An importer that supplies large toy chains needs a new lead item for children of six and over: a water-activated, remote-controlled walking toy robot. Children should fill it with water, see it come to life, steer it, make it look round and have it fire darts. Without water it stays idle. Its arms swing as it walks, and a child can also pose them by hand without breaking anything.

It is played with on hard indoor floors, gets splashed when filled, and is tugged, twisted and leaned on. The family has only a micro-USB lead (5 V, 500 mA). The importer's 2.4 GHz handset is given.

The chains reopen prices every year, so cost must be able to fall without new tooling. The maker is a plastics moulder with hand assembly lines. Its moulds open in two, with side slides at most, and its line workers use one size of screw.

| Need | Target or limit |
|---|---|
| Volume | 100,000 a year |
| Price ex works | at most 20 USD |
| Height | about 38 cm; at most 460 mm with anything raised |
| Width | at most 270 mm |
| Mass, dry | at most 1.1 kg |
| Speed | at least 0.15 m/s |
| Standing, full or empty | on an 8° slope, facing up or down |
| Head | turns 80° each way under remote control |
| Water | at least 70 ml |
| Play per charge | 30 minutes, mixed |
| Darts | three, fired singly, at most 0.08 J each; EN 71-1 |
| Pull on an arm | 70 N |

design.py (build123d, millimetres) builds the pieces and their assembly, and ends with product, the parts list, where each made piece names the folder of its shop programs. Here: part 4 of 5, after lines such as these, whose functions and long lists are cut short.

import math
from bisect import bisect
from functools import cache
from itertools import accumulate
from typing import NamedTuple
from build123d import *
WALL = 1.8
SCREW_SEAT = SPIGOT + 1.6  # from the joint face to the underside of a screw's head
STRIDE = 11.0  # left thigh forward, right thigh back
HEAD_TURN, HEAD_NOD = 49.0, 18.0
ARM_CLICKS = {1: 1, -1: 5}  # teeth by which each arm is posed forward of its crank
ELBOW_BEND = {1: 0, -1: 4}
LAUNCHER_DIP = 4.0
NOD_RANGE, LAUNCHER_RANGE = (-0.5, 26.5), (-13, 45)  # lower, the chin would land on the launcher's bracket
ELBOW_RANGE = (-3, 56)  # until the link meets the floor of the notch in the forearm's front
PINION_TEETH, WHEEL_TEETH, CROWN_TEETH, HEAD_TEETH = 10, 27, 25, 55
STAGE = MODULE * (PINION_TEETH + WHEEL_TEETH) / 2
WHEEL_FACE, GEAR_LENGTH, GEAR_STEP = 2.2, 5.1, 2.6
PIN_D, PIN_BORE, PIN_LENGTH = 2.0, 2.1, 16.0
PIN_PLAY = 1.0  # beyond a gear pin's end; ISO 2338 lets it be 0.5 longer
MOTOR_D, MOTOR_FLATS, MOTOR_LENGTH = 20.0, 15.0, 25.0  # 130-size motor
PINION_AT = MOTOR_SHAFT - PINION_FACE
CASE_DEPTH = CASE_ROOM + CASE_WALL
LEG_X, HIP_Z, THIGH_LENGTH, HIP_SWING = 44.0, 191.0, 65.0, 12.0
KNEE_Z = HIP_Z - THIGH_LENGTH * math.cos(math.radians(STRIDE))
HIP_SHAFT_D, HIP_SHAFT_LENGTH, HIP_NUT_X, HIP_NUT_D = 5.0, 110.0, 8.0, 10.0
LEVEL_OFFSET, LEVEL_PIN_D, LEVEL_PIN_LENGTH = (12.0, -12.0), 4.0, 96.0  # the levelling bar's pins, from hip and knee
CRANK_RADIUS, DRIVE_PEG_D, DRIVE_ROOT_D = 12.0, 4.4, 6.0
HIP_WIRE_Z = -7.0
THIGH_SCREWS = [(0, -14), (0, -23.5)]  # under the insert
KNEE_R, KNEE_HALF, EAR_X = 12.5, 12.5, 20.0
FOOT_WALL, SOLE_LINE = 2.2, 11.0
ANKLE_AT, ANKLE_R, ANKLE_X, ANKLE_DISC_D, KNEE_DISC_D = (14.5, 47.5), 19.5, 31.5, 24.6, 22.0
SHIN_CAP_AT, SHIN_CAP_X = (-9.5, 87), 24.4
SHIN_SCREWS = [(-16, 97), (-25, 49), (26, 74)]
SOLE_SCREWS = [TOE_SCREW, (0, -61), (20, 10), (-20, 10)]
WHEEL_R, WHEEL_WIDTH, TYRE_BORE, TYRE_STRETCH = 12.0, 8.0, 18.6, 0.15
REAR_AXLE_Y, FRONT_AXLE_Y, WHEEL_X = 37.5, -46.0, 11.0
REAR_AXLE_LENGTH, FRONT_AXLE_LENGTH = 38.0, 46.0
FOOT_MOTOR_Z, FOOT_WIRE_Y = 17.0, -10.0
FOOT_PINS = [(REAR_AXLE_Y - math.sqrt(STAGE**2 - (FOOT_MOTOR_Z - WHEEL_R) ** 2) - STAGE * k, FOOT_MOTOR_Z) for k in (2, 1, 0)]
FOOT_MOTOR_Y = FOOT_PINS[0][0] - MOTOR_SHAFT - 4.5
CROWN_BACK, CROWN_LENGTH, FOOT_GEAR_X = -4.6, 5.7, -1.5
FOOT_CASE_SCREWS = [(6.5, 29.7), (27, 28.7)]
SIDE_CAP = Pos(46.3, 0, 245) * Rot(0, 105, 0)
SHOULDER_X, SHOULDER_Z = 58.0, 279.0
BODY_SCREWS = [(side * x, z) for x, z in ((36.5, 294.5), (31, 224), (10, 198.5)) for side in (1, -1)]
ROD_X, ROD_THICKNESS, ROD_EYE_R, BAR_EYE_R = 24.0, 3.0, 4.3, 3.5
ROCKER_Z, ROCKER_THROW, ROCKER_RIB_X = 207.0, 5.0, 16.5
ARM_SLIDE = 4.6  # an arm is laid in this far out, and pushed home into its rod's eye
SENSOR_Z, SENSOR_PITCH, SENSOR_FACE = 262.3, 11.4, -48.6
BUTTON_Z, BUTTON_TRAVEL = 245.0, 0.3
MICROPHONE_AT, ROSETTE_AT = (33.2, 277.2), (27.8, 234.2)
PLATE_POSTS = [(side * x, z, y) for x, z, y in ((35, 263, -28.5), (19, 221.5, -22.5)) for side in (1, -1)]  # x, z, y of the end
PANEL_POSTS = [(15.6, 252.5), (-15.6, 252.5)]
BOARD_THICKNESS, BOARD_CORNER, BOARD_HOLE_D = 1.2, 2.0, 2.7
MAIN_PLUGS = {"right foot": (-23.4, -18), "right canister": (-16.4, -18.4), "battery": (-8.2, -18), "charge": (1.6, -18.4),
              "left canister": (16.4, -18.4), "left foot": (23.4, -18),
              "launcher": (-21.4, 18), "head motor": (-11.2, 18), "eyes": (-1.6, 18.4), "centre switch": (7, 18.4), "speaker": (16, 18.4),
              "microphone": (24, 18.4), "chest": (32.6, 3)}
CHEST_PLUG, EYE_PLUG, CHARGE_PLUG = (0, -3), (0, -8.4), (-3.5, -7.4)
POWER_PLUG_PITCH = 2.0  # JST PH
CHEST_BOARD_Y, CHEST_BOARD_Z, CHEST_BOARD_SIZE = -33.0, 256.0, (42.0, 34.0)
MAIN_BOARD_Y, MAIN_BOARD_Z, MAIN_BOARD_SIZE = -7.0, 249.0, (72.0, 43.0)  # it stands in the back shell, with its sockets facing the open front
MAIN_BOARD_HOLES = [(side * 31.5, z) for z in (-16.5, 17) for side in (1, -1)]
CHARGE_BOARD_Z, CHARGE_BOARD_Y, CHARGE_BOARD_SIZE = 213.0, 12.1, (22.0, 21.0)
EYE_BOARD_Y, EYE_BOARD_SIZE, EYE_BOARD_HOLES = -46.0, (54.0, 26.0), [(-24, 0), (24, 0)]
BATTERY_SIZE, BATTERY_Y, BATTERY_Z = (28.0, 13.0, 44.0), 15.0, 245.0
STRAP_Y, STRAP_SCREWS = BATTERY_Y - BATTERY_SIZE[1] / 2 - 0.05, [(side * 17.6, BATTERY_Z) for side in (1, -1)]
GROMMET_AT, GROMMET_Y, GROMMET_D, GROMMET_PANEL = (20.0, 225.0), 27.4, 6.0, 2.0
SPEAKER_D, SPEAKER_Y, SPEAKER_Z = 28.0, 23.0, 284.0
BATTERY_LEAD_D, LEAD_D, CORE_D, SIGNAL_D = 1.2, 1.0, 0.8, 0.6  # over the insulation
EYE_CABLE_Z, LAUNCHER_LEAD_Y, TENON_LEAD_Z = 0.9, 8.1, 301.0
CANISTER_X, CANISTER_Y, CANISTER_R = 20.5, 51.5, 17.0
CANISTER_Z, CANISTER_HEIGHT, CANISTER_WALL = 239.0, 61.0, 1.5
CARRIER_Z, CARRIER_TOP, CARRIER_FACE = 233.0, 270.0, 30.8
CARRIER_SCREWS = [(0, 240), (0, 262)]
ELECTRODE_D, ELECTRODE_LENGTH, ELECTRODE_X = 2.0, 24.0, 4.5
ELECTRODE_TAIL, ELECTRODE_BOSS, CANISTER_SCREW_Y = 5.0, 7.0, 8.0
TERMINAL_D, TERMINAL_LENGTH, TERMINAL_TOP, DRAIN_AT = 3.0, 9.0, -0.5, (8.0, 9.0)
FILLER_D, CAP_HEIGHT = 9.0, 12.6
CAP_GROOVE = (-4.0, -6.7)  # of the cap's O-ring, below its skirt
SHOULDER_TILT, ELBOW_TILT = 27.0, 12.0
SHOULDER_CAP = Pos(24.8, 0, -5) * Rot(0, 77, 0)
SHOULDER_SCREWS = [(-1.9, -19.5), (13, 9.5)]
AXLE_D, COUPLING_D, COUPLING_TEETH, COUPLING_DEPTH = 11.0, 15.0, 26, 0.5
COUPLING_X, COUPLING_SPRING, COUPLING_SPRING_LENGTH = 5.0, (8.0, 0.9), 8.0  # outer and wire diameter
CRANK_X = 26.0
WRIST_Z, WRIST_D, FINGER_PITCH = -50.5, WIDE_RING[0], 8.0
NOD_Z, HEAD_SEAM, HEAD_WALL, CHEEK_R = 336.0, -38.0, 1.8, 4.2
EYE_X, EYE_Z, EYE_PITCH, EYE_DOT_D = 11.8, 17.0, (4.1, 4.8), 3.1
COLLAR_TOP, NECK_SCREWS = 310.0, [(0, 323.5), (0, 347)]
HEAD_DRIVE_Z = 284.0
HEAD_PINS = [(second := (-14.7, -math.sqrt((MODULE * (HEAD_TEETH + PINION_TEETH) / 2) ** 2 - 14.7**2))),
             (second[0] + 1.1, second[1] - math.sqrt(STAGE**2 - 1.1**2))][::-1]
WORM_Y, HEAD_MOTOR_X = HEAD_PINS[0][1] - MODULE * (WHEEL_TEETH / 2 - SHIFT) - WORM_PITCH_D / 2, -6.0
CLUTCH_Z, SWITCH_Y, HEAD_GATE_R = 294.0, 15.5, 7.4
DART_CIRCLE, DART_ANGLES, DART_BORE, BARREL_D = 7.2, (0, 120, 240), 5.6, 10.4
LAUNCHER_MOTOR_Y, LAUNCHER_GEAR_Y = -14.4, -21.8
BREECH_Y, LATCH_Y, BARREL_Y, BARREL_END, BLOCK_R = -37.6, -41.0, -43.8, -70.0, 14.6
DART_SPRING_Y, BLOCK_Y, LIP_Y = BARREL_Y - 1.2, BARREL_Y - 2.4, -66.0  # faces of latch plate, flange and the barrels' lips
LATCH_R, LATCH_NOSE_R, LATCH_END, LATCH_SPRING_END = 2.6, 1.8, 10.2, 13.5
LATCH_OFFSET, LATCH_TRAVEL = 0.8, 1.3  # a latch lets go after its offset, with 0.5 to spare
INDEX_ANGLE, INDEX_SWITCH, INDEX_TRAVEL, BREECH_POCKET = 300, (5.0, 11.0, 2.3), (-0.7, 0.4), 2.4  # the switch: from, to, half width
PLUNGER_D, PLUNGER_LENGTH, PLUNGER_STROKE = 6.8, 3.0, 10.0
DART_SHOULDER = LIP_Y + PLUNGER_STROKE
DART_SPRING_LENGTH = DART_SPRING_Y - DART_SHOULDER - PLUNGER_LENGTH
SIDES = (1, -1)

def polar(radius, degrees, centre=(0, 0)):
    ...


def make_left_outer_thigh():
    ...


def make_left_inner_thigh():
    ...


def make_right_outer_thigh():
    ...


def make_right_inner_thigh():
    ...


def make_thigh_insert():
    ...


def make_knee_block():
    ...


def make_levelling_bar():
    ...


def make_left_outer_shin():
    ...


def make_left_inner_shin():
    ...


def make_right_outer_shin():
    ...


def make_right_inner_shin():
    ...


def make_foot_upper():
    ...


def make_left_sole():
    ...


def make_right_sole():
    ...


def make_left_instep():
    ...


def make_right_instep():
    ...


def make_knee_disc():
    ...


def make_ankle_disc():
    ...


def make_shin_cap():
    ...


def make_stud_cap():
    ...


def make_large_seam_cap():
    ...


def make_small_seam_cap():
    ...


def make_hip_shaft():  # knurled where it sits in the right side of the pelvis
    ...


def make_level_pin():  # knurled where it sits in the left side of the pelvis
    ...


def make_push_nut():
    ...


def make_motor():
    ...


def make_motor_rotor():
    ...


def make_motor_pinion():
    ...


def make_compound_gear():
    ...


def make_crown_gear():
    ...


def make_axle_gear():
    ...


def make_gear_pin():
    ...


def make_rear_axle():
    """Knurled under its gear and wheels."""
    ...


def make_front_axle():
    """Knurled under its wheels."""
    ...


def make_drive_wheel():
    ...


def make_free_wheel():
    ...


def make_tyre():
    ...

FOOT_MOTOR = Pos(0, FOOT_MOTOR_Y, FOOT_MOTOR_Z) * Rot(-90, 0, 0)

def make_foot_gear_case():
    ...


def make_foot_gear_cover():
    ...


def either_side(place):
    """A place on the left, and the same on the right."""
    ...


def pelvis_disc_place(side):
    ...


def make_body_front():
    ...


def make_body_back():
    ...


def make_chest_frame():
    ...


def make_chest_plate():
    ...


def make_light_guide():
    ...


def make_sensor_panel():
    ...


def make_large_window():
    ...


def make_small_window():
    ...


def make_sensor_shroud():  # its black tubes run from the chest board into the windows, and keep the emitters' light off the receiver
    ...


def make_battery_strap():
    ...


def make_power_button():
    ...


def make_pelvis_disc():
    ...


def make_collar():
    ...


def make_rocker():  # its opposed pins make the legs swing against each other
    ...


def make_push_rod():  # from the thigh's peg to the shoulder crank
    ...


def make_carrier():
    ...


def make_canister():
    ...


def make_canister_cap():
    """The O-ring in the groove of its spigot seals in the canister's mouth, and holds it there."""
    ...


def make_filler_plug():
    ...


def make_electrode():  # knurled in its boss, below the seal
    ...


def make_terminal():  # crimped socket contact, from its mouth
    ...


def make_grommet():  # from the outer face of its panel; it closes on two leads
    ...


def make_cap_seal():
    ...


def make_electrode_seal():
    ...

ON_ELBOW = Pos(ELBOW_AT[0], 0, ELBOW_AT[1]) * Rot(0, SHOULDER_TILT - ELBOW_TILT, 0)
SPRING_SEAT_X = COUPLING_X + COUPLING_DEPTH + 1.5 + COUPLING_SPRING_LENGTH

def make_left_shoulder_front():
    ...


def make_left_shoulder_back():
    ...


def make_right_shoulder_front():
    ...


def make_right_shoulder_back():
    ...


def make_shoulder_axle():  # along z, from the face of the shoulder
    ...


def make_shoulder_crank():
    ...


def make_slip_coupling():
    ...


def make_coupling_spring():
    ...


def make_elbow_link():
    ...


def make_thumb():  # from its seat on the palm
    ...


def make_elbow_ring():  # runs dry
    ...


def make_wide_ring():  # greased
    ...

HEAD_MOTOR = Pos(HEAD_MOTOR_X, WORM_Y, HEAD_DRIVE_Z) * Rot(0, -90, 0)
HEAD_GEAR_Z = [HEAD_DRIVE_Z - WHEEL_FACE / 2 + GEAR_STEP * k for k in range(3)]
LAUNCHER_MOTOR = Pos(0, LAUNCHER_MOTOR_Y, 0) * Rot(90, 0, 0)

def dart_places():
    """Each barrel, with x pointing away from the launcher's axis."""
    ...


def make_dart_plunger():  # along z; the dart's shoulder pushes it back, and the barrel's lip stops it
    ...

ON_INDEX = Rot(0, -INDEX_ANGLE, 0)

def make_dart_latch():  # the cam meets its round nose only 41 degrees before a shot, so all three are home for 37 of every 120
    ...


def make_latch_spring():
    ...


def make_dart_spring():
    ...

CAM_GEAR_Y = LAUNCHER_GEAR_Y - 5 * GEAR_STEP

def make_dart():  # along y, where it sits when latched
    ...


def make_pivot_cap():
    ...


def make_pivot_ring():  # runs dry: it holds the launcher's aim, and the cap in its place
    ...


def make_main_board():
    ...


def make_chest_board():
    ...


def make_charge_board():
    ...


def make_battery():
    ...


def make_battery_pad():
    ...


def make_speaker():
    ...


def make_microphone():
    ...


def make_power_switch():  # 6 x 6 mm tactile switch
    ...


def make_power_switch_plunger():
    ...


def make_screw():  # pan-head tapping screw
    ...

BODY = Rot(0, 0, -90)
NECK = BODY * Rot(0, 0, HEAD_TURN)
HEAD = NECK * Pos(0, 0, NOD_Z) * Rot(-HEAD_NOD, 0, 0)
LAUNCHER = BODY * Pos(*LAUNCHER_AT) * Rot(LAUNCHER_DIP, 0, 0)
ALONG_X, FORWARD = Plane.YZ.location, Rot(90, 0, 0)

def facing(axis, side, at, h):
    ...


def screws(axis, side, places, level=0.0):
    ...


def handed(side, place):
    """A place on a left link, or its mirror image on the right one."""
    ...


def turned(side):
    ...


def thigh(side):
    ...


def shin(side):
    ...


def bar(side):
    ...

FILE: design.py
def linkage(side):
    """The thigh's peg (y, z), and the angles of push rod and shoulder crank."""
    peg_at, rod = polar(CRANK_RADIUS, 180 - side * STRIDE, (0, HIP_Z)), (2 * CRANK_RADIUS, SHOULDER_Z - HIP_Z)
    dy, dz = peg_at[0], peg_at[1] - SHOULDER_Z
    span, length = math.hypot(dy, dz), math.hypot(*rod)
    crank_angle = math.degrees(math.atan2(dz, dy) + math.acos((span**2 + CRANK_RADIUS**2 - length**2) / (2 * span * CRANK_RADIUS)))
    pin = polar(CRANK_RADIUS, crank_angle, (0, SHOULDER_Z))
    return peg_at, math.degrees(math.atan2(pin[1] - peg_at[1], pin[0] - peg_at[0]) - math.atan2(rod[1], rod[0])), crank_angle


def push_rod(side):
    return BODY * Pos(side * ROD_X, *linkage(side)[0]) * Rot(linkage(side)[1], 0, 0)


ROCKER = BODY * Pos(0, 0, ROCKER_Z) * Rot(-math.degrees(math.asin(CRANK_RADIUS * math.sin(math.radians(STRIDE)) / ROCKER_THROW)), 0, 0)


def crank(side):
    return BODY * Pos(side * SHOULDER_X, 0, SHOULDER_Z) * Rot(linkage(side)[2], 0, 0)


def arm(side):
    return crank(side) * Rot(-ARM_CLICKS[side] * 360 / COUPLING_TEETH, 0, 0)


def outward(side):
    return Rot(0, side * 90, 0)


def shoulder(side):
    return arm(side) * Rot(0, -side * SHOULDER_TILT, 0)


def forearm(side):
    return shoulder(side) * handed(side, ON_ELBOW) * Rot(-ELBOW_BEND[side], 0, 0)


def hand(side):
    return forearm(side) * Pos(0, 0, WRIST_Z)


def canister(side):
    return BODY * Pos(side * CANISTER_X, CANISTER_Y, CANISTER_Z)


def in_mesh(centres, first_angle, counts):
    """The angle of each gear of a train, so that every tooth stands in a gap. counts: the teeth of each meshing pair."""
    angles = [first_angle]
    for a, b, (here, there) in zip(centres, centres[1:], counts):
        line = math.degrees(math.atan2(b[1] - a[1], b[0] - a[0]))
        angles.append((line + 180 + (180 + (line - angles[-1]) * here) / there) % 360)
    return angles


REDUCTION = (PINION_TEETH, WHEEL_TEETH)
FOOT_CENTRES = [*FOOT_PINS, (REAR_AXLE_Y, WHEEL_R)]
FOOT_GEARS = [ALONG_X * Pos(*at, x) * Rot(0, 0, angle) for at, x, angle in
              zip(FOOT_CENTRES, (CROWN_BACK, *(FOOT_GEAR_X + GEAR_STEP * k for k in range(3))), in_mesh(FOOT_CENTRES, 0, [REDUCTION] * 3))]
HEAD_GEARS = [BODY * Pos(*at, z) * Rot(0, 0, angle) for at, z, angle in
              zip([*HEAD_PINS, (0, 0)], [*HEAD_GEAR_Z[:2], 0], in_mesh([*HEAD_PINS, (0, 0)], -90, [REDUCTION, (PINION_TEETH, HEAD_TEETH)]))]
CAM_CENTRES = [(0, STAGE * (k % 2)) for k in range(7)]  # from the cam back to the motor
CAM_GEARS = [LAUNCHER * FORWARD * Pos(*at, z) * Rot(0, 0, angle) for at, z, angle in
             zip(CAM_CENTRES, [*(-CAM_GEAR_Y - GEAR_STEP * k for k in range(6)), PINION_AT - LAUNCHER_MOTOR_Y],
                 in_mesh(CAM_CENTRES, 60, [REDUCTION[::-1]] * 6))]
BARRELS = [LAUNCHER * place for place in dart_places()]
CHEST_BOARD = BODY * Pos(0, CHEST_BOARD_Y + BOARD_THICKNESS, CHEST_BOARD_Z) * FORWARD
MAIN_BOARD = BODY * Pos(0, MAIN_BOARD_Y, MAIN_BOARD_Z) * FORWARD
EYE_BOARD = HEAD * Pos(0, EYE_BOARD_Y + BOARD_THICKNESS, EYE_Z) * FORWARD
POWER_SWITCH = BODY * Pos(0, CHEST_BOARD_Y, BUTTON_Z) * FORWARD
CENTRE_SWITCH = BODY * Pos(0, SWITCH_Y, HEAD_DRIVE_Z + CASE_DEPTH)
MOTORS = [*(shin(side) * FOOT_MOTOR for side in SIDES), BODY * HEAD_MOTOR, LAUNCHER * LAUNCHER_MOTOR]
DRIVE_WHEELS = [shin(side) * ALONG_X * Pos(REAR_AXLE_Y, WHEEL_R, k * (WHEEL_X + WHEEL_WIDTH / 2) - WHEEL_WIDTH / 2) for side in SIDES for k in SIDES]
FREE_WHEELS = [shin(side) * ALONG_X * Pos(FRONT_AXLE_Y, WHEEL_R, k * (WHEEL_X + WHEEL_WIDTH / 2) - WHEEL_WIDTH / 2) for side in SIDES for k in SIDES]


# ---------------------------------------------------------------- The product, limb by limb

WHITE, BLACK, BLUE, MINT, RED, NATURAL = (f"#{rgb} plastic" for rgb in ("e9e7e3", "18181b", "1793cf", "2fc9ae", "d3200f", "f1eee2"))
X, Y, Z = Vector(1, 0, 0), Vector(0, 1, 0), Vector(0, 0, 1)
SIDE_NAME = {1: "left", -1: "right"}
GEAR_RATIO, CLICK = WHEEL_TEETH / PINION_TEETH, 360 / COUPLING_TEETH
STEP = 4 * THIGH_LENGTH * math.sin(math.radians(STRIDE))
RELEASE, DART_TRAVEL = [(300 + angle) % 360 for angle in DART_ANGLES], 45.0  # the cam's angle at each shot


def point(place, *p):
    return [round(v, 3) for v in (place * Pos(*p)).position]


def way(place, direction):
    return [round(v, 5) for v in (place * Pos(direction)).position - place.position]


def copies(name, first, last=None):
    return [f"{name}-{n}" for n in range(first, (last or first) + 1)]


def single(*names):
    return [f"{name}-1" for name in names]


def of_side(name, side, each=1, after=0):
    """The copies of a piece that belong to the left or to the right side."""
    first = after + 1 + each * (side < 0)
    return copies(name, first, first + each - 1)


def made(material, finish, *names, **more):
    return {name: {"folder": name.lower().replace(" ", "_"), "material": material, "finish": finish, **more} for name in names}

def hinge(name, on, moves, place, axis, *at, **more):
    return {"name": name, "type": "hinge", "on": on, "moves": moves, "at": point(place, *at or (0, 0, 0)), "axis": way(place, axis), **more}


def slide(name, on, moves, place, axis, travel, **more):
    return {**hinge(name, on, moves, place, axis, **more), "type": "slide", "range": travel}


def mesh(follows, drive, ratio, follower, driver):
    return {"follows": follows, "drive": drive, "ratio": ratio, "between": [follower, driver]}


def joined(how, host, *guests):
    return [[guest, host, how] for guest in guests]


def put(names, place=None, toward=None, travel=60, **more):
    return {"put": [names] if isinstance(names, str) else names, **({"from": way(place, toward), "travel": travel} if place else {}), **more}


def group(name, *steps):
    return {"group": name, "steps": list(steps)}


def motor_group(name, number, gear_on_shaft):
    return group(name, put(copies("Motor", number) + copies("Motor rotor", number)), put(gear_on_shaft, MOTORS[number - 1], Z, 12))


def leg(s):
    """Hip and knee make a parallelogram with the levelling bar, so that the foot stays flat; the foot's own motor moves it."""
    n, foot, swing = SIDE_NAME[s], shin(s), [STRIDE - HIP_SWING, STRIDE + HIP_SWING]
    outer_thigh, inner_thigh, outer_shin, inner_shin = single(*(f"{n.title()} {half} {link}" for link in ("thigh", "shin")
                                                                for half in ("outer", "inner")))
    insert, block, level_bar, case, cover, motor, rotor, pinion, crown, axle_gear, left_instep, right_instep, knee_disc, ankle_disc, nut = (
        of_side(name, s)[0] for name in ("Thigh insert", "Knee block", "Levelling bar", "Foot gear case", "Foot gear cover",
                                         "Motor", "Motor rotor", "Motor pinion",
                                         "Crown gear", "Axle gear", "Left instep", "Right instep", "Knee disc", "Ankle disc", "Push nut"))
    gears, tyres, wheels, free, caps = (of_side(name, s, 2) for name in ("Compound gear", "Tyre", "Drive wheel", "Free wheel", "Shin cap"))
    upper, rear, front = (of_side(name, s)[0] for name in ("Foot upper", "Rear axle", "Front axle"))
    sole, sole_screws = f"{n.title()} sole-1", of_side("Sole screw", s, 4)
    pins, shells = of_side("Gear pin", s, 3), [outer_shin, inner_shin][::s]
    train = [f"{n} {stage}" for stage in ("crown gear", "first gear", "second gear", "wheels")]
    teeth_of = [crown, *gears, axle_gear]
    return {
        "bodies": {f"{n} thigh": [outer_thigh, inner_thigh, insert, block, *of_side("Thigh screw", s, 2)], f"{n} levelling bar": [level_bar],
                   f"{n} shin": [*shells, *of_side("Shin screw", s, 4), upper, sole, *sole_screws, left_instep, right_instep,
                                 knee_disc, ankle_disc, *caps, case, cover, *of_side("Foot case screw", s, 2), motor, *pins],
                   f"{n} foot rotor": [rotor, pinion], train[0]: [crown], train[1]: gears[:1], train[2]: gears[1:],
                   train[3]: [rear, axle_gear, *wheels, *tyres], f"{n} front wheels": [front, *free]},
        # The hips have no drive and no lock: the robot's weight and the friction of the foot gears keep the stride
        "joints": [hinge(f"{n} hip", *["body", f"{n} thigh"][::-s], thigh(s), -X, range=swing, holds_by="load"),
                   hinge(f"{n} knee", *[f"{n} thigh", f"{n} shin"][::-s], foot, X, 0, 0, KNEE_Z, range=swing),
                   hinge(f"{n} levelling bar", "body", f"{n} levelling bar", bar(s), X * s, range=swing),
                   hinge(f"{n} foot rotor", f"{n} shin", f"{n} foot rotor", foot * FOOT_MOTOR, Z),
                   *(hinge(name, f"{n} shin", name, foot, X, 0, *at) for name, at in zip(train, FOOT_CENTRES)),
                   hinge(f"{n} front wheels", f"{n} shin", f"{n} front wheels", foot, X, 0, FRONT_AXLE_Y, WHEEL_R)],
        "stops": [{"joint": f"{n} hip", "at": end, "between": [inner_thigh, "Body front-1"]} for end in swing],
        "loops": [{"between": [f"{n} levelling bar", f"{n} shin"], "at": point(bar(s), 0, 0, -THIGH_LENGTH), "axis": way(BODY, X)}],
        "couples": [*(mesh(train[k], train[k + 1], -GEAR_RATIO, teeth_of[k], teeth_of[k + 1]) for k in range(3)),
                    mesh(f"{n} foot rotor", train[0], -CROWN_TEETH / PINION_TEETH, pinion, crown)],
        "drives": [{"joint": train[3], "by": [motor, rotor], "rated": 0.03, "peak": 0.12, "speed": 960}],
        "joins": [[insert, outer_thigh, "press"], [nut, "Hip shaft-1", "press"], [pinion, rotor, "press"],
                  *joined("press", outer_shin, knee_disc, ankle_disc),
                  *([cap, shell, "press"] for cap, shell in zip(caps, shells)), *joined("press", upper, left_instep, right_instep),
                  *joined("press", rear, axle_gear, *wheels), *joined("press", front, *free),
                  *([tyre, wheel, "press"] for tyre, wheel in zip(tyres, wheels)), *joined("press", case, *pins)],
        "order": [motor_group(f"{n} foot motor", 1 + (s < 0), pinion),
                  group(f"{n} rear axle", put(rear), put(axle_gear, foot, X, 30)),
                  group(f"{n} front axle", put(front), *(put(wheel, foot, X * k, 20) for wheel, k in zip(free, SIDES))),
                  group(f"{n} foot drive", put(case), put(f"@{n} foot motor", foot, -X), put(pins, foot, -X), put(f"@{n} rear axle", foot, -X),
                        *(put(g, foot, -X) for g in teeth_of[2::-1]),
                        put(cover, foot, -X), put(of_side("Foot case screw", s, 2), foot, -X),
                        *(put(piece, foot, X * k, 20) for pair in (wheels, tyres) for piece, k in zip(pair, SIDES))),
                  group(f"{n} thigh", put(outer_thigh), put([block, level_bar], foot, X * -s), put(inner_thigh, foot, X * -s),
                        put(of_side("Thigh screw", s, 2), foot, X * s)),
                  group(f"{n} foot", put(upper), *(put(piece, foot, -Z) for piece in (f"@{n} front axle", f"@{n} foot drive", sole, sole_screws))),
                  group(f"{n} leg", put(outer_shin), *(put(piece, foot, X * -s, 70) for piece in (f"@{n} foot", f"@{n} thigh", inner_shin)),
                        put(of_side("Shin screw", s, 4), foot, X * -s), put([left_instep, caps[0]], foot, X), put([right_instep, caps[1]], foot, -X),
                        put([knee_disc, ankle_disc], foot, X * s))]}


def arm_words(s):
    """The thigh swings the shoulder's axle through a push rod; the arm is posed on the axle, tooth by tooth."""
    n, upper, lower = SIDE_NAME[s], shoulder(s), forearm(s)
    shoulder_front, shoulder_back, forearm_front, forearm_back, back_of_hand, palm = single(
        *(f"{n.title()} {name}" for name in ("shoulder front", "shoulder back", "forearm front", "forearm back", "hand", "palm")))
    rod, axle, lever, lever_screw, coupling, spring, link, stud, palm_screw, thumb = (
        of_side(name, s)[0] for name in ("Push rod", "Shoulder axle", "Shoulder crank", "Crank screw", "Slip coupling",
                                         "Coupling spring", "Elbow link", "Stud cap", "Palm screw", "Thumb"))
    cap, caps = of_side("Large seam cap", s, after=2), of_side("Small seam cap", s, 2)
    elbow_rings, (wrist_ring,), (thumb_screw,) = of_side("Elbow ring", s, 2), of_side("Wrist ring", s), of_side("Thumb screw", s)
    forward = ARM_CLICKS[s] * CLICK
    return {
        "bodies": {f"{n} push rod": [rod], f"{n} crank": [axle, lever, lever_screw], f"{n} coupling": [coupling],
                   f"{n} upper arm": [shoulder_front, shoulder_back, *of_side("Shoulder screw", s, 2), *cap, link, *elbow_rings, spring],
                   f"{n} forearm": [forearm_front, forearm_back, *of_side("Forearm screw", s, 3), *caps, stud],
                   f"{n} hand": [back_of_hand, palm, palm_screw, thumb, thumb_screw, wrist_ring]},
        # Rod and crank have no stops of their own and go as far as the hip takes them; the coupling clicks on past the shoulder's range
        "joints": [hinge(f"{n} push rod", f"{n} thigh", f"{n} push rod", push_rod(s), X, range=[-30, 30]),
                   hinge(f"{n} crank", "body", f"{n} crank", crank(s), X, range=[-30, 30]),
                   hinge(f"{n} shoulder", f"{n} crank", f"{n} upper arm", crank(s), -X, range=[-2 * CLICK - forward, (6 + (s > 0)) * CLICK - forward],  # a tooth further, the right arm would meet the darts
                         holds_by=[coupling, axle]),
                   slide(f"{n} coupling", f"{n} upper arm", f"{n} coupling", arm(s), X * s, [0, COUPLING_DEPTH + 0.1]),
                   hinge(f"{n} elbow", f"{n} upper arm", f"{n} forearm", lower, -X, range=[end - ELBOW_BEND[s] for end in ELBOW_RANGE],
                         holds_by=[elbow_rings[0], forearm_back],
                         **({"after": {"right shoulder": -2 * CLICK}} if s < 0 else {})),  # two teeth lower, the right arm bends clear of the darts
                   hinge(f"{n} wrist", f"{n} forearm", f"{n} hand", hand(s), Z, holds_by=[wrist_ring, forearm_back])],
        "loops": [{"between": [f"{n} push rod", f"{n} crank"], "at": point(crank(s), s * (ROD_X - SHOULDER_X), CRANK_RADIUS, 0),
                   "axis": way(BODY, X)},
                  {"between": [f"{n} push rod", "rocker"], "type": "slot", "at": point(ROCKER, s * ROD_X, -s * ROCKER_THROW, 0),
                   "axis": way(BODY, X), "along": way(push_rod(s), Y)}],
        "followers": [{"joint": f"{n} coupling", "between": [coupling, axle], "toward": -1}],
        "springs": [{"copy": spring, "from": [f"{n} coupling", point(arm(s), s * (SPRING_SEAT_X - COUPLING_SPRING_LENGTH), 0, 0)],
                     "to": [f"{n} upper arm", point(arm(s), s * SPRING_SEAT_X, 0, 0)]}],
        # The O-rings, here and at nod and launcher, are stretched on or squeezed in, not pressed
        "joins": [[stud, forearm_front, "press"], *joined("press", link, *elbow_rings)],
        "order": [group(f"{n} palm", put(palm), put(thumb, hand(s), X * -s, 20), put(thumb_screw, hand(s), X * s, 20)),
                  group(f"{n} hand", put(back_of_hand), *(put(piece, hand(s), X * -s, 40) for piece in (f"@{n} palm", palm_screw)),
                        put(wrist_ring, in_place="opened")),
                  group(f"{n} link", put(link), put(elbow_rings, in_place="opened")),
                  group(f"{n} forearm", put(forearm_front), *(put(piece, lower, Y) for piece in (f"@{n} link", caps, f"@{n} hand")),
                        put(forearm_back, lower, Y), put(of_side("Forearm screw", s, 3), lower, Y), put(stud, lower, -Y)),
                  group(f"{n} axle", put(axle), put(lever, crank(s), X * -s, 10), put(lever_screw, crank(s), X * -s, 10),
                        put(coupling, crank(s), X * s, 10), put(spring, crank(s), X * s, 10)),
                  group(f"{n} arm", put(shoulder_front), put(f"@{n} forearm", upper, Y), put(f"@{n} axle", upper, Y),
                        put(cap, upper, Y), put(shoulder_back, upper, Y), put(of_side("Shoulder screw", s, 2), upper, Y))]}


def head_words():
    """A worm and two gear stages turn the neck; the head is nodded by hand."""
    gears, pins, rings, train = copies("Compound gear", 5, 6), copies("Gear pin", 7, 8), copies("Nod ring", 1, 2), ["worm wheel", "head idler"]
    return {
        "bodies": {"neck": [*single("Neck front", "Neck back", "Head gear", "Clutch ring"), *copies("Neck screw", 1, 2)],
                   "head": [*single("Head hinge", "Head hood", "Eye board", "Eye diffuser", "Eye mask", "Visor", "Head bezel"),
                            *copies("Hinge screw", 1, 2), *copies("Board screw", 5, 6), *copies("Head screw", 1, 4), *rings],
                   "head rotor": ["Motor rotor-3", "Worm-1"], train[0]: gears[:1], train[1]: gears[1:]},
        "joints": [hinge("head turn", "body", "neck", BODY, Z, 0, 0, COLLAR_TOP, range=[-90 - HEAD_TURN, 90 - HEAD_TURN]),
                   hinge("head nod", "neck", "head", HEAD, -X, range=[end - HEAD_NOD for end in NOD_RANGE], holds_by=[rings[0], "Neck back-1"]),
                   hinge("head rotor", "body", "head rotor", MOTORS[2], Z),
                   *(hinge(name, "body", name, place, Z) for name, place in zip(train, HEAD_GEARS))],
        "couples": [mesh(train[1], "head turn", -HEAD_TEETH / PINION_TEETH, gears[1], "Head gear-1"), mesh(train[0], train[1], -GEAR_RATIO, *gears),
                    mesh("head rotor", train[0], WHEEL_TEETH, "Worm-1", gears[0])],
        # The peak is that of motor and gears; the clutch passes about 0.09 N m of it to the neck
        "drives": [{"joint": "head turn", "by": ["Motor-3", "Motor rotor-3"], "rated": 0.08, "peak": 0.3, "speed": 120}],
        "bends": [["Centre switch leaf-1", "Neck back-1"]],
        # The head gear is no fixed press fit: its slit hub, squeezed by the ring, is a slip clutch on both neck halves
        "joins": [["Worm-1", "Motor rotor-3", "press"], ["Head gear-1", "Neck back-1", "press"], ["Clutch ring-1", "Head gear-1", "clamp"],
                  ["Centre switch-1", "Head gear case-1", "press"],
                  *joined("press", "Head gear case-1", *pins), *joined("press", "Head hinge-1", *rings)],
        "order": [motor_group("head motor", 3, "Worm-1"),
                  group("head drive", put("Head gear case-1"), put(pins, BODY, -Z), put("Head gear-1", BODY, -Z), put(gears[1], BODY, -Z),
                        put(gears[0], BODY, -Z), put("@head motor", BODY, -Z), put("Head gear cover-1", BODY, -Z),
                        put(copies("Head case screw", 1, 2), BODY, -Z), put("Clutch ring-1", BODY, Z),
                        put(single("Centre switch", "Centre switch leaf"), BODY, Z)),
                  group("eyes", put("Eye mask-1"), put("Eye diffuser-1", HEAD, Y, 30)),
                  group("face", put("Head bezel-1"), put("Visor-1", HEAD, Y), put("@eyes", HEAD, Y)),
                  group("hinge", put("Head hinge-1"), *(put(ring, HEAD, X * k, 10) for ring, k in zip(rings, SIDES))),
                  group("head", put("Neck back-1"), put("@hinge", NECK, -Y), put("Neck front-1", path=[way(NECK, Y * -2), way(HEAD, Y * -60)]),
                        put(copies("Neck screw", 1, 2), NECK, -Y), put("Head hood-1", HEAD, -Y),
                        put(copies("Hinge screw", 1, 2), HEAD, -Y), put("Eye board-1", HEAD, -Y), put(copies("Board screw", 5, 6), HEAD, -Y),
                        put("@face", HEAD, -Y),
                        put(copies("Head screw", 1, 4), HEAD, Y, 70), put("Collar-1", BODY, -Z), put("@head drive", BODY, -Z))]}


def launcher_words():
    """Six gear stages turn a cam that lifts one latch after the other; each barrel's spring throws its dart through a captive plunger.
    The index switch stops the cam between two shots, where all three latches are home."""
    gears = copies("Compound gear", 7, 11)
    latches, latch_springs, darts, plungers, dart_springs = (copies(name, 1, 3) for name in
                                                             ("Dart latch", "Latch spring", "Dart", "Dart plunger", "Dart spring"))
    train, teeth_of = ["firing cam", *(f"launcher gear {k}" for k in range(1, 6)), "launcher rotor"], ["Firing cam-1", *gears, "Motor pinion-3"]
    shells, studs, pivots = single("Launcher inner shell", "Launcher outer shell"), copies("Stud cap", 3, 4), copies("Pivot cap", 1, 2)
    rings, switch, index = copies("Pivot ring", 1, 2), single("Index switch", "Index switch plunger"), LAUNCHER * ON_INDEX
    latch_y, floor, numbers = (LATCH_Y + BARREL_Y) / 2, DART_SPRING_Y, range(3)
    return {
        "bodies": {"launcher": [*shells, *single("Launcher inner case", "Launcher outer case", "Barrel block", "Latch plate", "Breech",
                                                 "Cam pin", "Launcher gear pin"), *copies("Launcher screw", 1, 3),
                                *studs, *rings, "Motor-4", switch[0], *latch_springs, *dart_springs],
                   **{name: [piece] for name, piece in zip(train[:-1], teeth_of)}, train[-1]: ["Motor rotor-4", teeth_of[-1]], "index": switch[1:],
                   **{f"{name} {k + 1}": [pieces[k]] for name, pieces in (("latch", latches), ("dart", darts), ("plunger", plungers)) for k in numbers}},
        "joints": [hinge("launcher tilt", "body", "launcher", LAUNCHER, -X, range=[end + LAUNCHER_DIP for end in LAUNCHER_RANGE],
                         holds_by=[rings[0], pivots[0]]),
                   *(hinge(name, "launcher", name, place, Z) for name, place in zip(train, CAM_GEARS)),
                   slide("index", "launcher", "index", index * Pos(INDEX_SWITCH[0], LATCH_Y + BREECH_POCKET / 2, 0), X, list(INDEX_TRAVEL), holds_by=switch),
                   *(slide(f"latch {k + 1}", "launcher", f"latch {k + 1}", BARRELS[k] * Pos(DART_CIRCLE, latch_y, 0), X, [0, LATCH_TRAVEL])
                     for k in numbers),
                   *(slide(f"dart {k + 1}", "launcher", f"dart {k + 1}", BARRELS[k] * Pos(DART_CIRCLE, floor, 0), -Y,
                           [0, DART_TRAVEL], comes_out=True, after={"firing cam": RELEASE[k]}) for k in numbers),
                   *(slide(f"plunger {k + 1}", "launcher", f"plunger {k + 1}", BARRELS[k] * Pos(DART_CIRCLE, DART_SHOULDER, 0), -Y, [0, PLUNGER_STROKE])
                     for k in numbers)],
        "stops": [{"joint": "launcher tilt", "at": LAUNCHER_RANGE[1] + LAUNCHER_DIP, "between": [shells[0], "Launcher bracket-1"]}],
        "couples": [mesh(train[k + 1], train[k], -GEAR_RATIO, teeth_of[k + 1], teeth_of[k]) for k in range(6)],
        "followers": [{"joint": "index", "between": [switch[1], "Firing cam-1"], "toward": -1},
                      *({"joint": f"latch {k + 1}", "between": [latches[k], "Firing cam-1"], "toward": -1} for k in numbers),
                      *({"joint": f"plunger {k + 1}", "between": [plungers[k], darts[k]], "toward": 1} for k in numbers)],
        "drives": [{"joint": "firing cam", "by": ["Motor-4", "Motor rotor-4"], "rated": 0.1, "peak": 0.4, "speed": 120}],
        "springs": [*({"copy": latch_springs[k], "from": [f"latch {k + 1}", point(BARRELS[k], LATCH_END, latch_y, 0)],
                       "to": ["launcher", point(BARRELS[k], LATCH_SPRING_END, latch_y, 0)]} for k in numbers),
                    *({"copy": dart_springs[k], "from": ["launcher", point(BARRELS[k], DART_CIRCLE, floor, 0)],
                       "to": [f"plunger {k + 1}", point(BARRELS[k], DART_CIRCLE, floor - DART_SPRING_LENGTH, 0)]} for k in numbers)],
        "joins": [[teeth_of[-1], "Motor rotor-4", "press"], *joined("press", "Barrel block-1", *single("Cam pin", "Latch plate", "Breech")),
                  *joined("press", "Breech-1", "Launcher gear pin-1", switch[0]), *joined("press", "Launcher bracket-1", *pivots),
                  *([guest, shell, "press"] for guests in (studs, rings) for guest, shell in zip(guests, shells))],
        "order": [motor_group("launcher motor", 4, teeth_of[-1]),
                  group("breech", put("Breech-1"), put(switch, LAUNCHER, -Y, 10), put("Launcher gear pin-1", LAUNCHER, Y, 10)),
                  group("barrels", put("Barrel block-1"),
                        *(put(piece, LAUNCHER, Y, 45) for piece in (plungers, dart_springs, "Latch plate-1", "Cam pin-1", latches, latch_springs,
                                                                    "@breech", "Firing cam-1", *gears))),
                  group("pod", put(shells[1]), *(put(piece, LAUNCHER, X, 45)
                                                 for piece in ("Launcher outer case-1", "@barrels", "@launcher motor", "Launcher inner case-1",
                                                               shells[0], copies("Launcher screw", 1, 3), [studs[0], rings[0]])),
                        put([studs[1], rings[1]], LAUNCHER, -X)),
                  group("launcher", put("Launcher bracket-1"), put("@pod", BODY, Z), *(put(cap, BODY, X * k, 20) for cap, k in zip(pivots, SIDES)),
                        *(put(darts[k], LAUNCHER, -Y, aside={latches[k]: way(BARRELS[k], X * LATCH_TRAVEL)}) for k in numbers))]}


def body_words():
    """Everything is laid into the back shell and plugged there; the front shell, with its chest, closes over it on two long leads."""
    windows, discs, cans, lids, seals, plugs = ["Large window-1", *copies("Small window", 1, 2)], *(copies(name, 1, 2)
            for name in ("Pelvis disc", "Canister", "Canister cap", "Cap seal")), single("Red filler plug", "Black filler plug")
    rods, grommets, switch = copies("Push rod", 1, 2), copies("Grommet", 1, 2), single("Power switch", "Power switch plunger")
    return {
        "bodies": {"body": [*single("Body back", "Body front", "Chest frame", "Chest plate", "Light guide", "Sensor panel",
                                    "Sensor shroud", "Chest board", "Power switch", "Microphone", "Main board", "Charge board", "Battery",
                                    "Battery pad", "Battery strap", "Speaker", "Collar", "Carrier", "Hip shaft", "Level pin", "Head gear case",
                                    "Head gear cover", "Centre switch", "Centre switch leaf", "Launcher bracket"),
                            *(copy for name in ("Panel screw", "Large seam cap", "Carrier screw", "Canister screw",
                                                "Strap screw", "Grommet", "Push nut", "Head case screw", "Pivot cap") for copy in copies(name, 1, 2)),
                            *(copy for name in ("Plate screw", "Board screw", "Electrode", "Electrode seal", "Terminal") for copy in copies(name, 1, 4)),
                            *copies("Body screw", 1, 6), *copies("Gear pin", 7, 8), "Motor-3", *windows, *discs, *cans, *lids, *seals, *plugs],
                   "rocker": ["Rocker-1"], "button": ["Power button-1", switch[1]]},
        # The rocker has no stops of its own; the button only bears on the switch's plunger, whose spring returns both
        "joints": [hinge("rocker", "body", "rocker", ROCKER, X, range=[-65, 65]),
                   slide("power button", "body", "button", POWER_SWITCH, -Z, [0, BUTTON_TRAVEL], holds_by=switch)],
        # Filler plugs and canister caps hold by soft rubber, and are pulled off by hand to fill and to rinse
        "joins": [*joined("press", "Sensor panel-1", *windows), *joined("press", "Body front-1", *discs), ["Microphone-1", "Chest plate-1", "press"],
                  [switch[0], "Chest board-1", "solder"],
                  *joined("press", "Body back-1", "Hip shaft-1", "Level pin-1", "Charge board-1", *grommets),
                  *([terminal, electrode, "press"] for terminal, electrode in zip(copies("Terminal", 1, 4), copies("Electrode", 1, 4))),
                  *joined("glue", "Body back-1", "Speaker-1", "Battery pad-1"), ["Battery-1", "Battery pad-1", "glue"],
                  *(pair for k, s in enumerate(SIDES)
                    for pair in (*joined("press", lids[k], seals[k], plugs[k]),
                                 *joined("press", cans[k], seals[k], *of_side("Electrode", s, 2), *of_side("Electrode seal", s, 2))))],
        "order": [group("chest plate", put("Chest plate-1"), put("Microphone-1", BODY, Y)),
                  group("sensor panel", put("Sensor panel-1"), put([*windows, "Power button-1"], BODY, Y)),
                  group("chest board", put("Chest board-1"), put(switch, BODY, -Y, 10)),
                  group("front", put("Body front-1"),
                        *(put(piece, BODY, -Y) for piece in (discs, "Chest frame-1", "@chest plate", "Light guide-1", "@sensor panel")),
                        *(put(piece, BODY, Y) for piece in (copies("Plate screw", 1, 4), "Sensor shroud-1", "@chest board", copies("Panel screw", 1, 2)))),
                  group("rods", put("Rocker-1"), *(put(rod, BODY, X * s, 20) for rod, s in zip(rods, SIDES))),
                  *(step for k, s in enumerate(SIDES) for step in (
                      group(f"{SIDE_NAME[s]} lid", put(lids[k]), put(seals[k], in_place="opened"), put(plugs[k], BODY, Z, 10)),
                      group(f"{SIDE_NAME[s]} canister", put(cans[k]), put(of_side("Electrode", s, 2), BODY, -Z, 30),
                            put(of_side("Electrode seal", s, 2), BODY, Z, 70), put(f"@{SIDE_NAME[s]} lid", BODY, Z, 10)))),
                  put("Body back-1"), put(grommets, BODY, Y, 10), put("Carrier-1", BODY, Y),
                  *(put(piece, BODY, -Y) for piece in (copies("Carrier screw", 1, 2), "Speaker-1", "Battery pad-1", "Battery-1", "Battery strap-1",
                                                       copies("Strap screw", 1, 2), "Charge board-1")),
                  put("Level pin-1", BODY, X, 90), put("@rods", BODY, -Y, 90),
                  *(put(f"@{SIDE_NAME[s]} arm", path=[way(BODY, X * (ARM_SLIDE * s)), way(BODY, Y * -140)]) for s in SIDES),
                  *(put(f"@{SIDE_NAME[s]} leg", path=[way(BODY, X * (17 * s)), way(BODY, Y * -140)]) for s in SIDES),
                  put("Hip shaft-1", BODY, -X, 130),
                  *(put(of_side(name, s), path=[way(BODY, X * (11 * s)), way(BODY, Y * -80)]) for s in SIDES
                    for name in ("Push nut", "Thigh insert")),
                  *(put(piece, BODY, -Y, 120) for piece in (copies("Large seam cap", 1, 2), "@launcher", "@head", "Main board-1",
                                                            copies("Board screw", 1, 4), "@front")),
                  put(copies("Body screw", 1, 6), BODY, Y),
                  *(put(f"@{SIDE_NAME[s]} canister", BODY, Z, 40) for s in SIDES),
                  *(put(piece, BODY, -Z, 20) for piece in (copies("Canister screw", 1, 2), copies("Terminal", 1, 4)))]}


def gathered(*limbs):
    words = {"bodies": {"left shin": []}}
    for limb in limbs:
        for key, value in limb.items():
            words[key] = words[key] | value if key == "bodies" else words.get(key, []) + value
    return words


# ---------------------------------------------------------------- Cables

def bundle(d, colours, *runs):
    """One core of each colour, laid round a common way. A run is a body, the place of its axes, and points along that way."""
    stations = [(body, Vector(point(place, *p))) for body, place, *points in runs for p in points]
    chords = [(b - a).normalized() for (_, a), (_, b) in zip(stations, stations[1:])]
    headings = [(a + b).normalized() for a, b in zip(chords[:1] + chords, chords + chords[-1:])]
    count, across = len(colours), Vector(way(BODY, X))
    radius = d / 2 / math.sin(math.pi / count) if count > 1 else 0
    cores = [{"d": d, "finish": colour, "through": []} for colour in colours]
    for (body, at), heading in reversed(list(zip(stations, headings))):
        across = (across - heading * across.dot(heading)).normalized()
        for k, core in enumerate(cores):
            a, b = polar(radius, 360 * k / count)
            core["through"].insert(0, [body, *([round(v, 3) for v in vector] for vector in (at + across * a + heading.cross(across) * b, heading))])
    return cores


def pair(colour, *runs):
    return bundle(CORE_D, (colour, BLACK), *runs)


def forked(branches, cores):
    """The cores of a bundle, each coming from a branch of its own."""
    return [{**core, "through": branch["through"] + core["through"]} for branch, core in zip(branches, cores)]


def main_plug(name):
    return "body", MAIN_BOARD * Pos(*MAIN_PLUGS[name], BOARD_THICKNESS), (0, 0, 7), (0, 0, 0)


def pinned(cores):
    """Inside the plug of a bundle on the main board, each core goes to its own pin."""
    centre = sum((Vector(core["through"][-1][1]) for core in cores), Vector()) / len(cores)
    for k, core in enumerate(cores):
        core["through"][-1][1] = [round(v, 3) for v in centre + Vector(way(MAIN_BOARD, X)) * POWER_PLUG_PITCH * (k - (len(cores) - 1) / 2)]
    return cores


def round_edge(name, bend=3.3):
    """From behind the main board, round its nearer edge and into a socket."""
    x, z = MAIN_PLUGS[name]
    out = math.copysign(bend, z)
    loop = [(0, out * (1 + math.cos(t)), 9 + bend * math.sin(t)) for t in (math.pi * k / 4 for k in range(5))]
    return "body", MAIN_BOARD * Pos(x, z, BOARD_THICKNESS), (0, 2 * out, 0), (0, 2 * out, 7), *loop, (0, 0, 7), (0, 0, 0)


def leg_cable(s):
    n, tail, hole = SIDE_NAME[s], FOOT_MOTOR_Y - MOTOR_LENGTH + 2.5, HIP_Z + HIP_WIRE_Z - 0.5
    return pair(RED,
                (f"{n} shin", shin(s), (0, tail, 27), (0, tail + 0.5, 31), (0, -15, 37.5), (0, FOOT_WIRE_Y, 43.5), (s * -2, -6.5, 54),
                 (s * -4, -2, 68), (s * 2, 8, 88), (s * -4, 2.5, 104)),
                (f"{n} thigh", thigh(s), (s * -4, 5.2, -77), (s * -4, 7.6, -68), (s * -4, 8, -55), (s * -4, 8.5, -38),
                 (s * -3.5, 6, -23), (s * -3.2, 5.1, -14), (s * -5, 2.4, -8.6), (s * -10, 0.3, HIP_WIRE_Z - 0.3)),
                ("body", BODY, (s * 30, 0, hole), (s * 24, 2, hole + 0.5), (s * 20.3, 8, 187), (s * 20, 13, 197), (s * 20, 13, 212),
                 (s * 20, 7, 221), (s * 20.6, -2, 224)), round_edge(f"{n} foot"))


def electrode_leads(s):
    """Outside the body they hang in a drip loop, and rise to the grommet."""
    (x, z), end = GROMMET_AT, TERMINAL_TOP - TERMINAL_LENGTH
    tails = [core for k in SIDES for core in bundle(LEAD_D, [RED], ("body", canister(s) * Pos(k * ELECTRODE_X, 0, end),
                                                                    (0, 0, 0), (0, 0, -2), (k * -1.2, -1.5, -6.5)))]
    return forked(tails, bundle(LEAD_D, (RED, BLACK),
                                ("body", BODY * Pos(s * x, 0, z), (0, 44, -5.5), (0, 38.5, -3.4), (0, 34, -0.6), (0, 30, 0), (0, 26, 0), (0, 22, 0)),
                                ("body", BODY, (s * 17.5, 10, 224.4)), round_edge(f"{SIDE_NAME[s]} canister")))


def launcher_leads():
    """Two for the motor, and two for the index switch. Below the pod they hang in a bow, which gives them slack for its whole tilt."""
    index = ("launcher", LAUNCHER * ON_INDEX, (INDEX_SWITCH[1] + 0.7, LATCH_Y + 1, 0), (INDEX_SWITCH[1] + 1.1, BREECH_Y - 0.8, 0), (INDEX_SWITCH[1] + 1.1, -35, 0))
    return forked(pair(RED, ("launcher", LAUNCHER, (0, LAUNCHER_LEAD_Y, -10), (0, LAUNCHER_LEAD_Y, -12)))
                  + pair(NATURAL, index, ("launcher", LAUNCHER, (3.4, -29, -11.8), (0, -22, -13), (0, -15, -13.2), (0, -9, -13.2), (0, 0, -12.8),
                                          (0, 4, -12.7))),
                  bundle(CORE_D, (RED, BLACK, NATURAL, NATURAL), ("launcher", LAUNCHER, (0, LAUNCHER_LEAD_Y - 0.2, -15.4)),
                         ("body", BODY, (-83, 3.6, 321), (-83.8, 2.2, 317.6), (-84, 1.4, 314.4), (-82, 1.2, 311.8), (-78.5, 1.5, 311),
                          (-72, 1.8, 312), (-65, 2.2, 313.2), (-57, 1.5, 312), (-50, 1.5, 311.2),
                          (-44, 1.5, 307.6), (-38, 1.3, 302.6), (-32, 1.2, TENON_LEAD_Z), (-27.5, 0.5, 300.3), (-25, -3.5, 296), (-26.5, -8.5, 288),
                          (-28, -13, 279), (-29.5, -19, 272), (-27, -23, 268), (-22.6, -20.5, 267)), main_plug("launcher")))


def harness():
    """The leads of chest and microphone are some 60 and 90 longer than their way, so that they can be plugged with the front shell lying beside."""
    return [*(core for s in SIDES for core in leg_cable(s) + electrode_leads(s)), *pinned(launcher_leads()),
            *pinned(bundle(BATTERY_LEAD_D, (RED, NATURAL, BLACK),
                           ("body", BODY, (MAIN_PLUGS["battery"][0], BATTERY_Y - BATTERY_SIZE[1] / 2, 226), (MAIN_PLUGS["battery"][0], 2, 224)),
                           round_edge("battery", 4.9))),
            *bundle(CORE_D, (RED, BLACK, NATURAL, BLUE),
                    ("body", BODY * Pos(0, CHARGE_BOARD_Y, CHARGE_BOARD_Z) * Pos(*CHARGE_PLUG, BOARD_THICKNESS), (0, 0, 0), (0, 0, 4), (0.5, -1.5, 8)),
                    ("body", BODY, (-0.5, -2, 224)), round_edge("charge")),
            *pair(BLUE, ("body", BODY, (HEAD_MOTOR_X + MOTOR_LENGTH - 3.5, WORM_Y + 7, HEAD_DRIVE_Z - 7.5), (14.5, -19, 273), (10, -22, 271),
                         (0, -24, 269), (-8, -22.5, 267.4), (-10.8, -19, 267)), main_plug("head motor")),
            *bundle(SIGNAL_D, (RED, BLACK, *[NATURAL] * 3), ("head", EYE_BOARD * Pos(*EYE_PLUG, 0), (0, 0, 0), (0, 0, -7)),
                    ("head", HEAD, (-1, -32, 10.5), (-3, -27, 17), (-3, -28, 25), (2, -34, 27.5), (6.5, -38, 20), (7, -38, 10), (3.8, -38.5, 2.6),
                     (0.4, -35, 0.7), (0, -30, 0.6), (0, -22, 0.6), (0, -14.5, 0.8), (0, -8.5, 1.8)),
                    ("neck", NECK, (1, -1.5, NOD_Z + 4), (3.5, 5.5, NOD_Z + 2.5), (6, 7, 330), (6, 3, 322), (3, 1, 312), (0, 0, 301)),
                    ("body", BODY, (0, 0, 286), (0, 0, 278), (-0.5, -1.8, 274)), round_edge("eyes", 2.7)),
            *pair(RED, ("body", CENTRE_SWITCH, (6, -1.2, 3)),
                  ("body", BODY, (11, 13.3, 296), (17, 6, 296), (22, -4, 296), (23.5, -10, 291), (23.5, -11, 281), (22, -8, 274), (17, -4, 272.3),
                   (10, -3.5, 272.6)), round_edge("centre switch", 2.7)),
            *pair(NATURAL, ("body", BODY, (6, SPEAKER_Y - 3, 278), (7.5, 18.4, 274), (11, 12, 271.3), (14.5, 1, 272)), round_edge("speaker", 2.7)),
            *pair(RED, ("body", BODY * Pos(MICROPHONE_AT[0], 0, MICROPHONE_AT[1]), (-1, -33.5, 0), (-2.8, -31.6, -0.4), (-4.9, -29, -1.8)),
                  ("body", BODY, (27.6, -25.6, 271), (27, -23.3, 263), (22, -22, 257), (0, -19, 255), (-10, -19, 255), (-15, -19, 259.5), (-10, -20, 264),
                   (0, -22, 264), (16, -24, 265), (22.5, -21.5, 267)), main_plug("microphone")),
            *bundle(SIGNAL_D, (RED, BLACK, *[NATURAL] * 6), ("body", CHEST_BOARD * Pos(*CHEST_PLUG, 0), (0, 0, 0), (0, 0, -4)),
                    ("body", BODY, (-4, -23.3, 252.5), (-18, -23, 252), (-25, -22.5, 246.5), (-18, -22.5, 241), (0, -23, 240), (20, -23, 241),
                     (29, -23, 247), (32.2, -20, 251.3)), main_plug("chest"))]


if __name__ == "__main__":
    screw, motor, rotor, pinion, compound = make_screw(), make_motor(), make_motor_rotor(), make_motor_pinion(), make_compound_gear()
    insert, knee_block, levelling_bar = make_thigh_insert(), make_knee_block(), make_levelling_bar()
    foot_upper, knee_disc, ankle_disc = make_foot_upper(), make_knee_disc(), make_ankle_disc()
    left_instep, right_instep, shin_cap, stud_cap = make_left_instep(), make_right_instep(), make_shin_cap(), make_stud_cap()
    large_cap, small_cap, pelvis_disc, small_window = make_large_seam_cap(), make_small_seam_cap(), make_pelvis_disc(), make_small_window()
    foot_case, foot_cover = make_foot_gear_case(), make_foot_gear_cover()
    crown, axle_gear, gear_pin = make_crown_gear(), make_axle_gear(), make_gear_pin()
    rear_axle, front_axle = make_rear_axle(), make_front_axle()
    drive_wheel, free_wheel, tyre, push_nut = make_drive_wheel(), make_free_wheel(), make_tyre(), make_push_nut()
    rod, shoulder_axle, shoulder_crank, coupling = make_push_rod(), make_shoulder_axle(), make_shoulder_crank(), make_slip_coupling()

    coupling_spring, link, thumb, pivot_cap = make_coupling_spring(), make_elbow_link(), make_thumb(), make_pivot_cap()
    dart, latch, dart_spring, latch_spring = make_dart(), make_dart_latch(), make_dart_spring(), make_latch_spring()
    can, can_cap, plug, electrode, seal = make_canister(), make_canister_cap(), make_filler_plug(), make_electrode(), make_cap_seal()
    elbow_ring, wide_ring, pivot_ring, electrode_seal = make_elbow_ring(), make_wide_ring(), make_pivot_ring(), make_electrode_seal()
    plunger, terminal, grommet = make_dart_plunger(), make_terminal(), make_grommet()
    assembly = Compound(children=[
        BODY * make_body_back(),  # Body back-1
        BODY * make_body_front(),  # Body front-1
        *[BODY * p * screw for p in screws("y", 1, BODY_SCREWS)],  # Body screw
        BODY * make_chest_frame(),  # Chest frame-1
        BODY * make_chest_plate(),  # Chest plate-1
        *[BODY * facing("y", 1, (x, z), y + 1.6) * screw for x, z, y in PLATE_POSTS],  # Plate screw
        BODY * make_light_guide(),  # Light guide-1
        BODY * make_sensor_panel(),  # Sensor panel-1
        BODY * facing("y", -1, (0, SENSOR_Z), SENSOR_FACE) * make_large_window(),  # Large window-1
        *[BODY * facing("y", -1, (s * SENSOR_PITCH, SENSOR_Z), SENSOR_FACE) * small_window for s in SIDES],  # Small window
        BODY * make_power_button(),  # Power button-1
        BODY * Pos(0, CHEST_BOARD_Y, SENSOR_Z) * FORWARD * make_sensor_shroud(),  # Sensor shroud-1
        CHEST_BOARD * make_chest_board(),  # Chest board-1
        *[BODY * facing("y", 1, at, CHEST_BOARD_Y + BOARD_THICKNESS) * screw for at in PANEL_POSTS],  # Panel screw
        POWER_SWITCH * make_power_switch(),  # Power switch-1
        POWER_SWITCH * make_power_switch_plunger(),  # Power switch plunger-1
        BODY * facing("y", 1, MICROPHONE_AT, -37) * make_microphone(),  # Microphone-1
        MAIN_BOARD * make_main_board(),  # Main board-1
        *[MAIN_BOARD * Pos(*at, BOARD_THICKNESS) * screw for at in MAIN_BOARD_HOLES],  # Board screw
        BODY * Pos(0, CHARGE_BOARD_Y, CHARGE_BOARD_Z) * make_charge_board(),  # Charge board-1
        BODY * Pos(0, BATTERY_Y, BATTERY_Z) * make_battery(),  # Battery-1
        BODY * Pos(0, BATTERY_Y + BATTERY_SIZE[1] / 2 + 0.5, BATTERY_Z) * make_battery_pad(),  # Battery pad-1
        BODY * Pos(0, STRAP_Y, BATTERY_Z) * FORWARD * make_battery_strap(),  # Battery strap-1
        *[BODY * facing("y", -1, at, STRAP_Y - WALL) * screw for at in STRAP_SCREWS],  # Strap screw
        *[BODY * facing("y", 1, (s * GROMMET_AT[0], GROMMET_AT[1]), GROMMET_Y) * grommet for s in SIDES],  # Grommet
        BODY * facing("y", 1, (0, SPEAKER_Z), SPEAKER_Y) * make_speaker(),  # Speaker-1
        BODY * make_collar(),  # Collar-1
        *[BODY * pelvis_disc_place(s) * pelvis_disc for s in SIDES],  # Pelvis disc
        *[BODY * p * large_cap for p in either_side(SIDE_CAP)],  # Large seam cap
        BODY * make_carrier(),  # Carrier-1
        *[BODY * facing("y", -1, at, CARRIER_FACE - SCREW_SEAT) * screw for at in CARRIER_SCREWS],  # Carrier screw
        *[canister(s) * can for s in SIDES],  # Canister
        *[canister(s) * Pos(k * ELECTRODE_X, 0, -ELECTRODE_TAIL) * electrode for s in SIDES for k in SIDES],  # Electrode
        *[canister(s) * Pos(k * ELECTRODE_X, 0, TERMINAL_TOP) * terminal for s in SIDES for k in SIDES],  # Terminal
        *[canister(s) * Pos(0, 0, CANISTER_HEIGHT) * can_cap for s in SIDES],  # Canister cap
        *[canister(s) * Pos(0, 0, CANISTER_HEIGHT + sum(CAP_GROOVE) / 2) * seal for s in SIDES],  # Cap seal
        *[canister(s) * Pos(k * ELECTRODE_X, 0, ELECTRODE_BOSS - 1.3) * electrode_seal for s in SIDES for k in SIDES],  # Electrode seal
        *[canister(s) * facing("z", -1, (0, CANISTER_SCREW_Y), -1.6) * screw for s in SIDES],  # Canister screw
        canister(1) * Pos(0, 0, CANISTER_HEIGHT + CAP_HEIGHT) * plug,  # Red filler plug-1
        canister(-1) * Pos(0, 0, CANISTER_HEIGHT + CAP_HEIGHT) * plug,  # Black filler plug-1
        BODY * Pos(-HIP_SHAFT_LENGTH / 2, 0, HIP_Z) * ALONG_X * make_hip_shaft(),  # Hip shaft-1
        BODY * Pos(-LEVEL_PIN_LENGTH / 2, LEVEL_OFFSET[0], HIP_Z + LEVEL_OFFSET[1]) * ALONG_X * make_level_pin(),  # Level pin-1
        *[BODY * facing("x", s, (0, HIP_Z), s * (LEG_X + HIP_NUT_X)) * push_nut for s in SIDES],  # Push nut
        ROCKER * make_rocker(),  # Rocker-1
        *[push_rod(s) * rod for s in SIDES],  # Push rod
        thigh(1) * make_left_outer_thigh(),  # Left outer thigh-1
        thigh(1) * make_left_inner_thigh(),  # Left inner thigh-1
        thigh(-1) * make_right_outer_thigh(),  # Right outer thigh-1
        thigh(-1) * make_right_inner_thigh(),  # Right inner thigh-1
        *[thigh(s) * p * screw for s in SIDES for p in screws("x", s, THIGH_SCREWS)],  # Thigh screw
        *[thigh(s) * turned(s) * insert for s in SIDES],  # Thigh insert
        *[thigh(s) * Pos(0, 0, -THIGH_LENGTH) * knee_block for s in SIDES],  # Knee block
        *[bar(s) * levelling_bar for s in SIDES],  # Levelling bar
        shin(1) * make_left_outer_shin(),  # Left outer shin-1
        shin(1) * make_left_inner_shin(),  # Left inner shin-1
        shin(-1) * make_right_outer_shin(),  # Right outer shin-1
        shin(-1) * make_right_inner_shin(),  # Right inner shin-1
        *[shin(s) * p * screw for s in SIDES for p in screws("x", -s, [*SHIN_SCREWS, (0, KNEE_Z)])],  # Shin screw
        *[shin(s) * foot_upper for s in SIDES],  # Foot upper
        shin(1) * make_left_sole(),  # Left sole-1
        shin(-1) * make_right_sole(),  # Right sole-1
        *[shin(s) * handed(s, p) * screw for s in SIDES for p in screws("z", -1, SOLE_SCREWS, SOLE_LINE)],  # Sole screw
        *[shin(s) * left_instep for s in SIDES],  # Left instep
        *[shin(s) * right_instep for s in SIDES],  # Right instep
        *[shin(s) * facing("x", s, (0, KNEE_Z), s * EAR_X) * knee_disc for s in SIDES],  # Knee disc
        *[shin(s) * facing("x", s, ANKLE_AT, s * ANKLE_X) * ankle_disc for s in SIDES],  # Ankle disc
        *[shin(s) * facing("x", k, SHIN_CAP_AT, k * SHIN_CAP_X) * shin_cap for s in SIDES for k in SIDES],  # Shin cap
        *[shin(s) * foot_case for s in SIDES],  # Foot gear case
        *[shin(s) * foot_cover for s in SIDES],  # Foot gear cover
        *[shin(s) * p * screw for s in SIDES for p in screws("x", -1, FOOT_CASE_SCREWS)],  # Foot case screw
        *[p * motor for p in MOTORS],  # Motor
        *[p * rotor for p in MOTORS],  # Motor rotor
        *[p * Pos(0, 0, PINION_AT) * pinion for p in MOTORS[:2]],  # Motor pinion
        *[shin(s) * FOOT_GEARS[0] * crown for s in SIDES],  # Crown gear
        *[shin(s) * p * compound for s in SIDES for p in FOOT_GEARS[1:3]],  # Compound gear
        *[shin(s) * FOOT_GEARS[3] * axle_gear for s in SIDES],  # Axle gear
        *[shin(s) * ALONG_X * Pos(*at, PIN_PLAY - PIN_LENGTH / 2) * gear_pin for s in SIDES for at in FOOT_PINS],  # Gear pin
        *[shin(s) * ALONG_X * Pos(REAR_AXLE_Y, WHEEL_R, -REAR_AXLE_LENGTH / 2) * rear_axle for s in SIDES],  # Rear axle
        *[shin(s) * ALONG_X * Pos(FRONT_AXLE_Y, WHEEL_R, -FRONT_AXLE_LENGTH / 2) * front_axle for s in SIDES],  # Front axle
        *[p * drive_wheel for p in DRIVE_WHEELS],  # Drive wheel
        *[p * tyre for p in DRIVE_WHEELS],  # Tyre
        *[p * free_wheel for p in FREE_WHEELS],  # Free wheel
        *[crank(s) * outward(s) * shoulder_axle for s in SIDES],  # Shoulder axle
        *[crank(s) * outward(s) * Pos(0, 0, CRANK_X - SHOULDER_X) * shoulder_crank for s in SIDES],  # Shoulder crank
        *[crank(s) * outward(-s) * Pos(0, 0, SHOULDER_X - CRANK_X) * screw for s in SIDES],  # Crank screw
        *[arm(s) * outward(s) * coupling for s in SIDES],  # Slip coupling
        *[arm(s) * outward(s) * Pos(0, 0, SPRING_SEAT_X - COUPLING_SPRING_LENGTH) * coupling_spring for s in SIDES],  # Coupling spring
        shoulder(1) * make_left_shoulder_front(),  # Left shoulder front-1
        shoulder(1) * make_left_shoulder_back(),  # Left shoulder back-1
        shoulder(-1) * make_right_shoulder_front(),  # Right shoulder front-1
        shoulder(-1) * make_right_shoulder_back(),  # Right shoulder back-1
        *[shoulder(s) * handed(s, p) * screw for s in SIDES for p in screws("y", 1, SHOULDER_SCREWS)],  # Shoulder screw
        *[shoulder(s) * handed(s, SHOULDER_CAP) * Rot(0, 0, 90) * large_cap for s in SIDES],  # Large seam cap
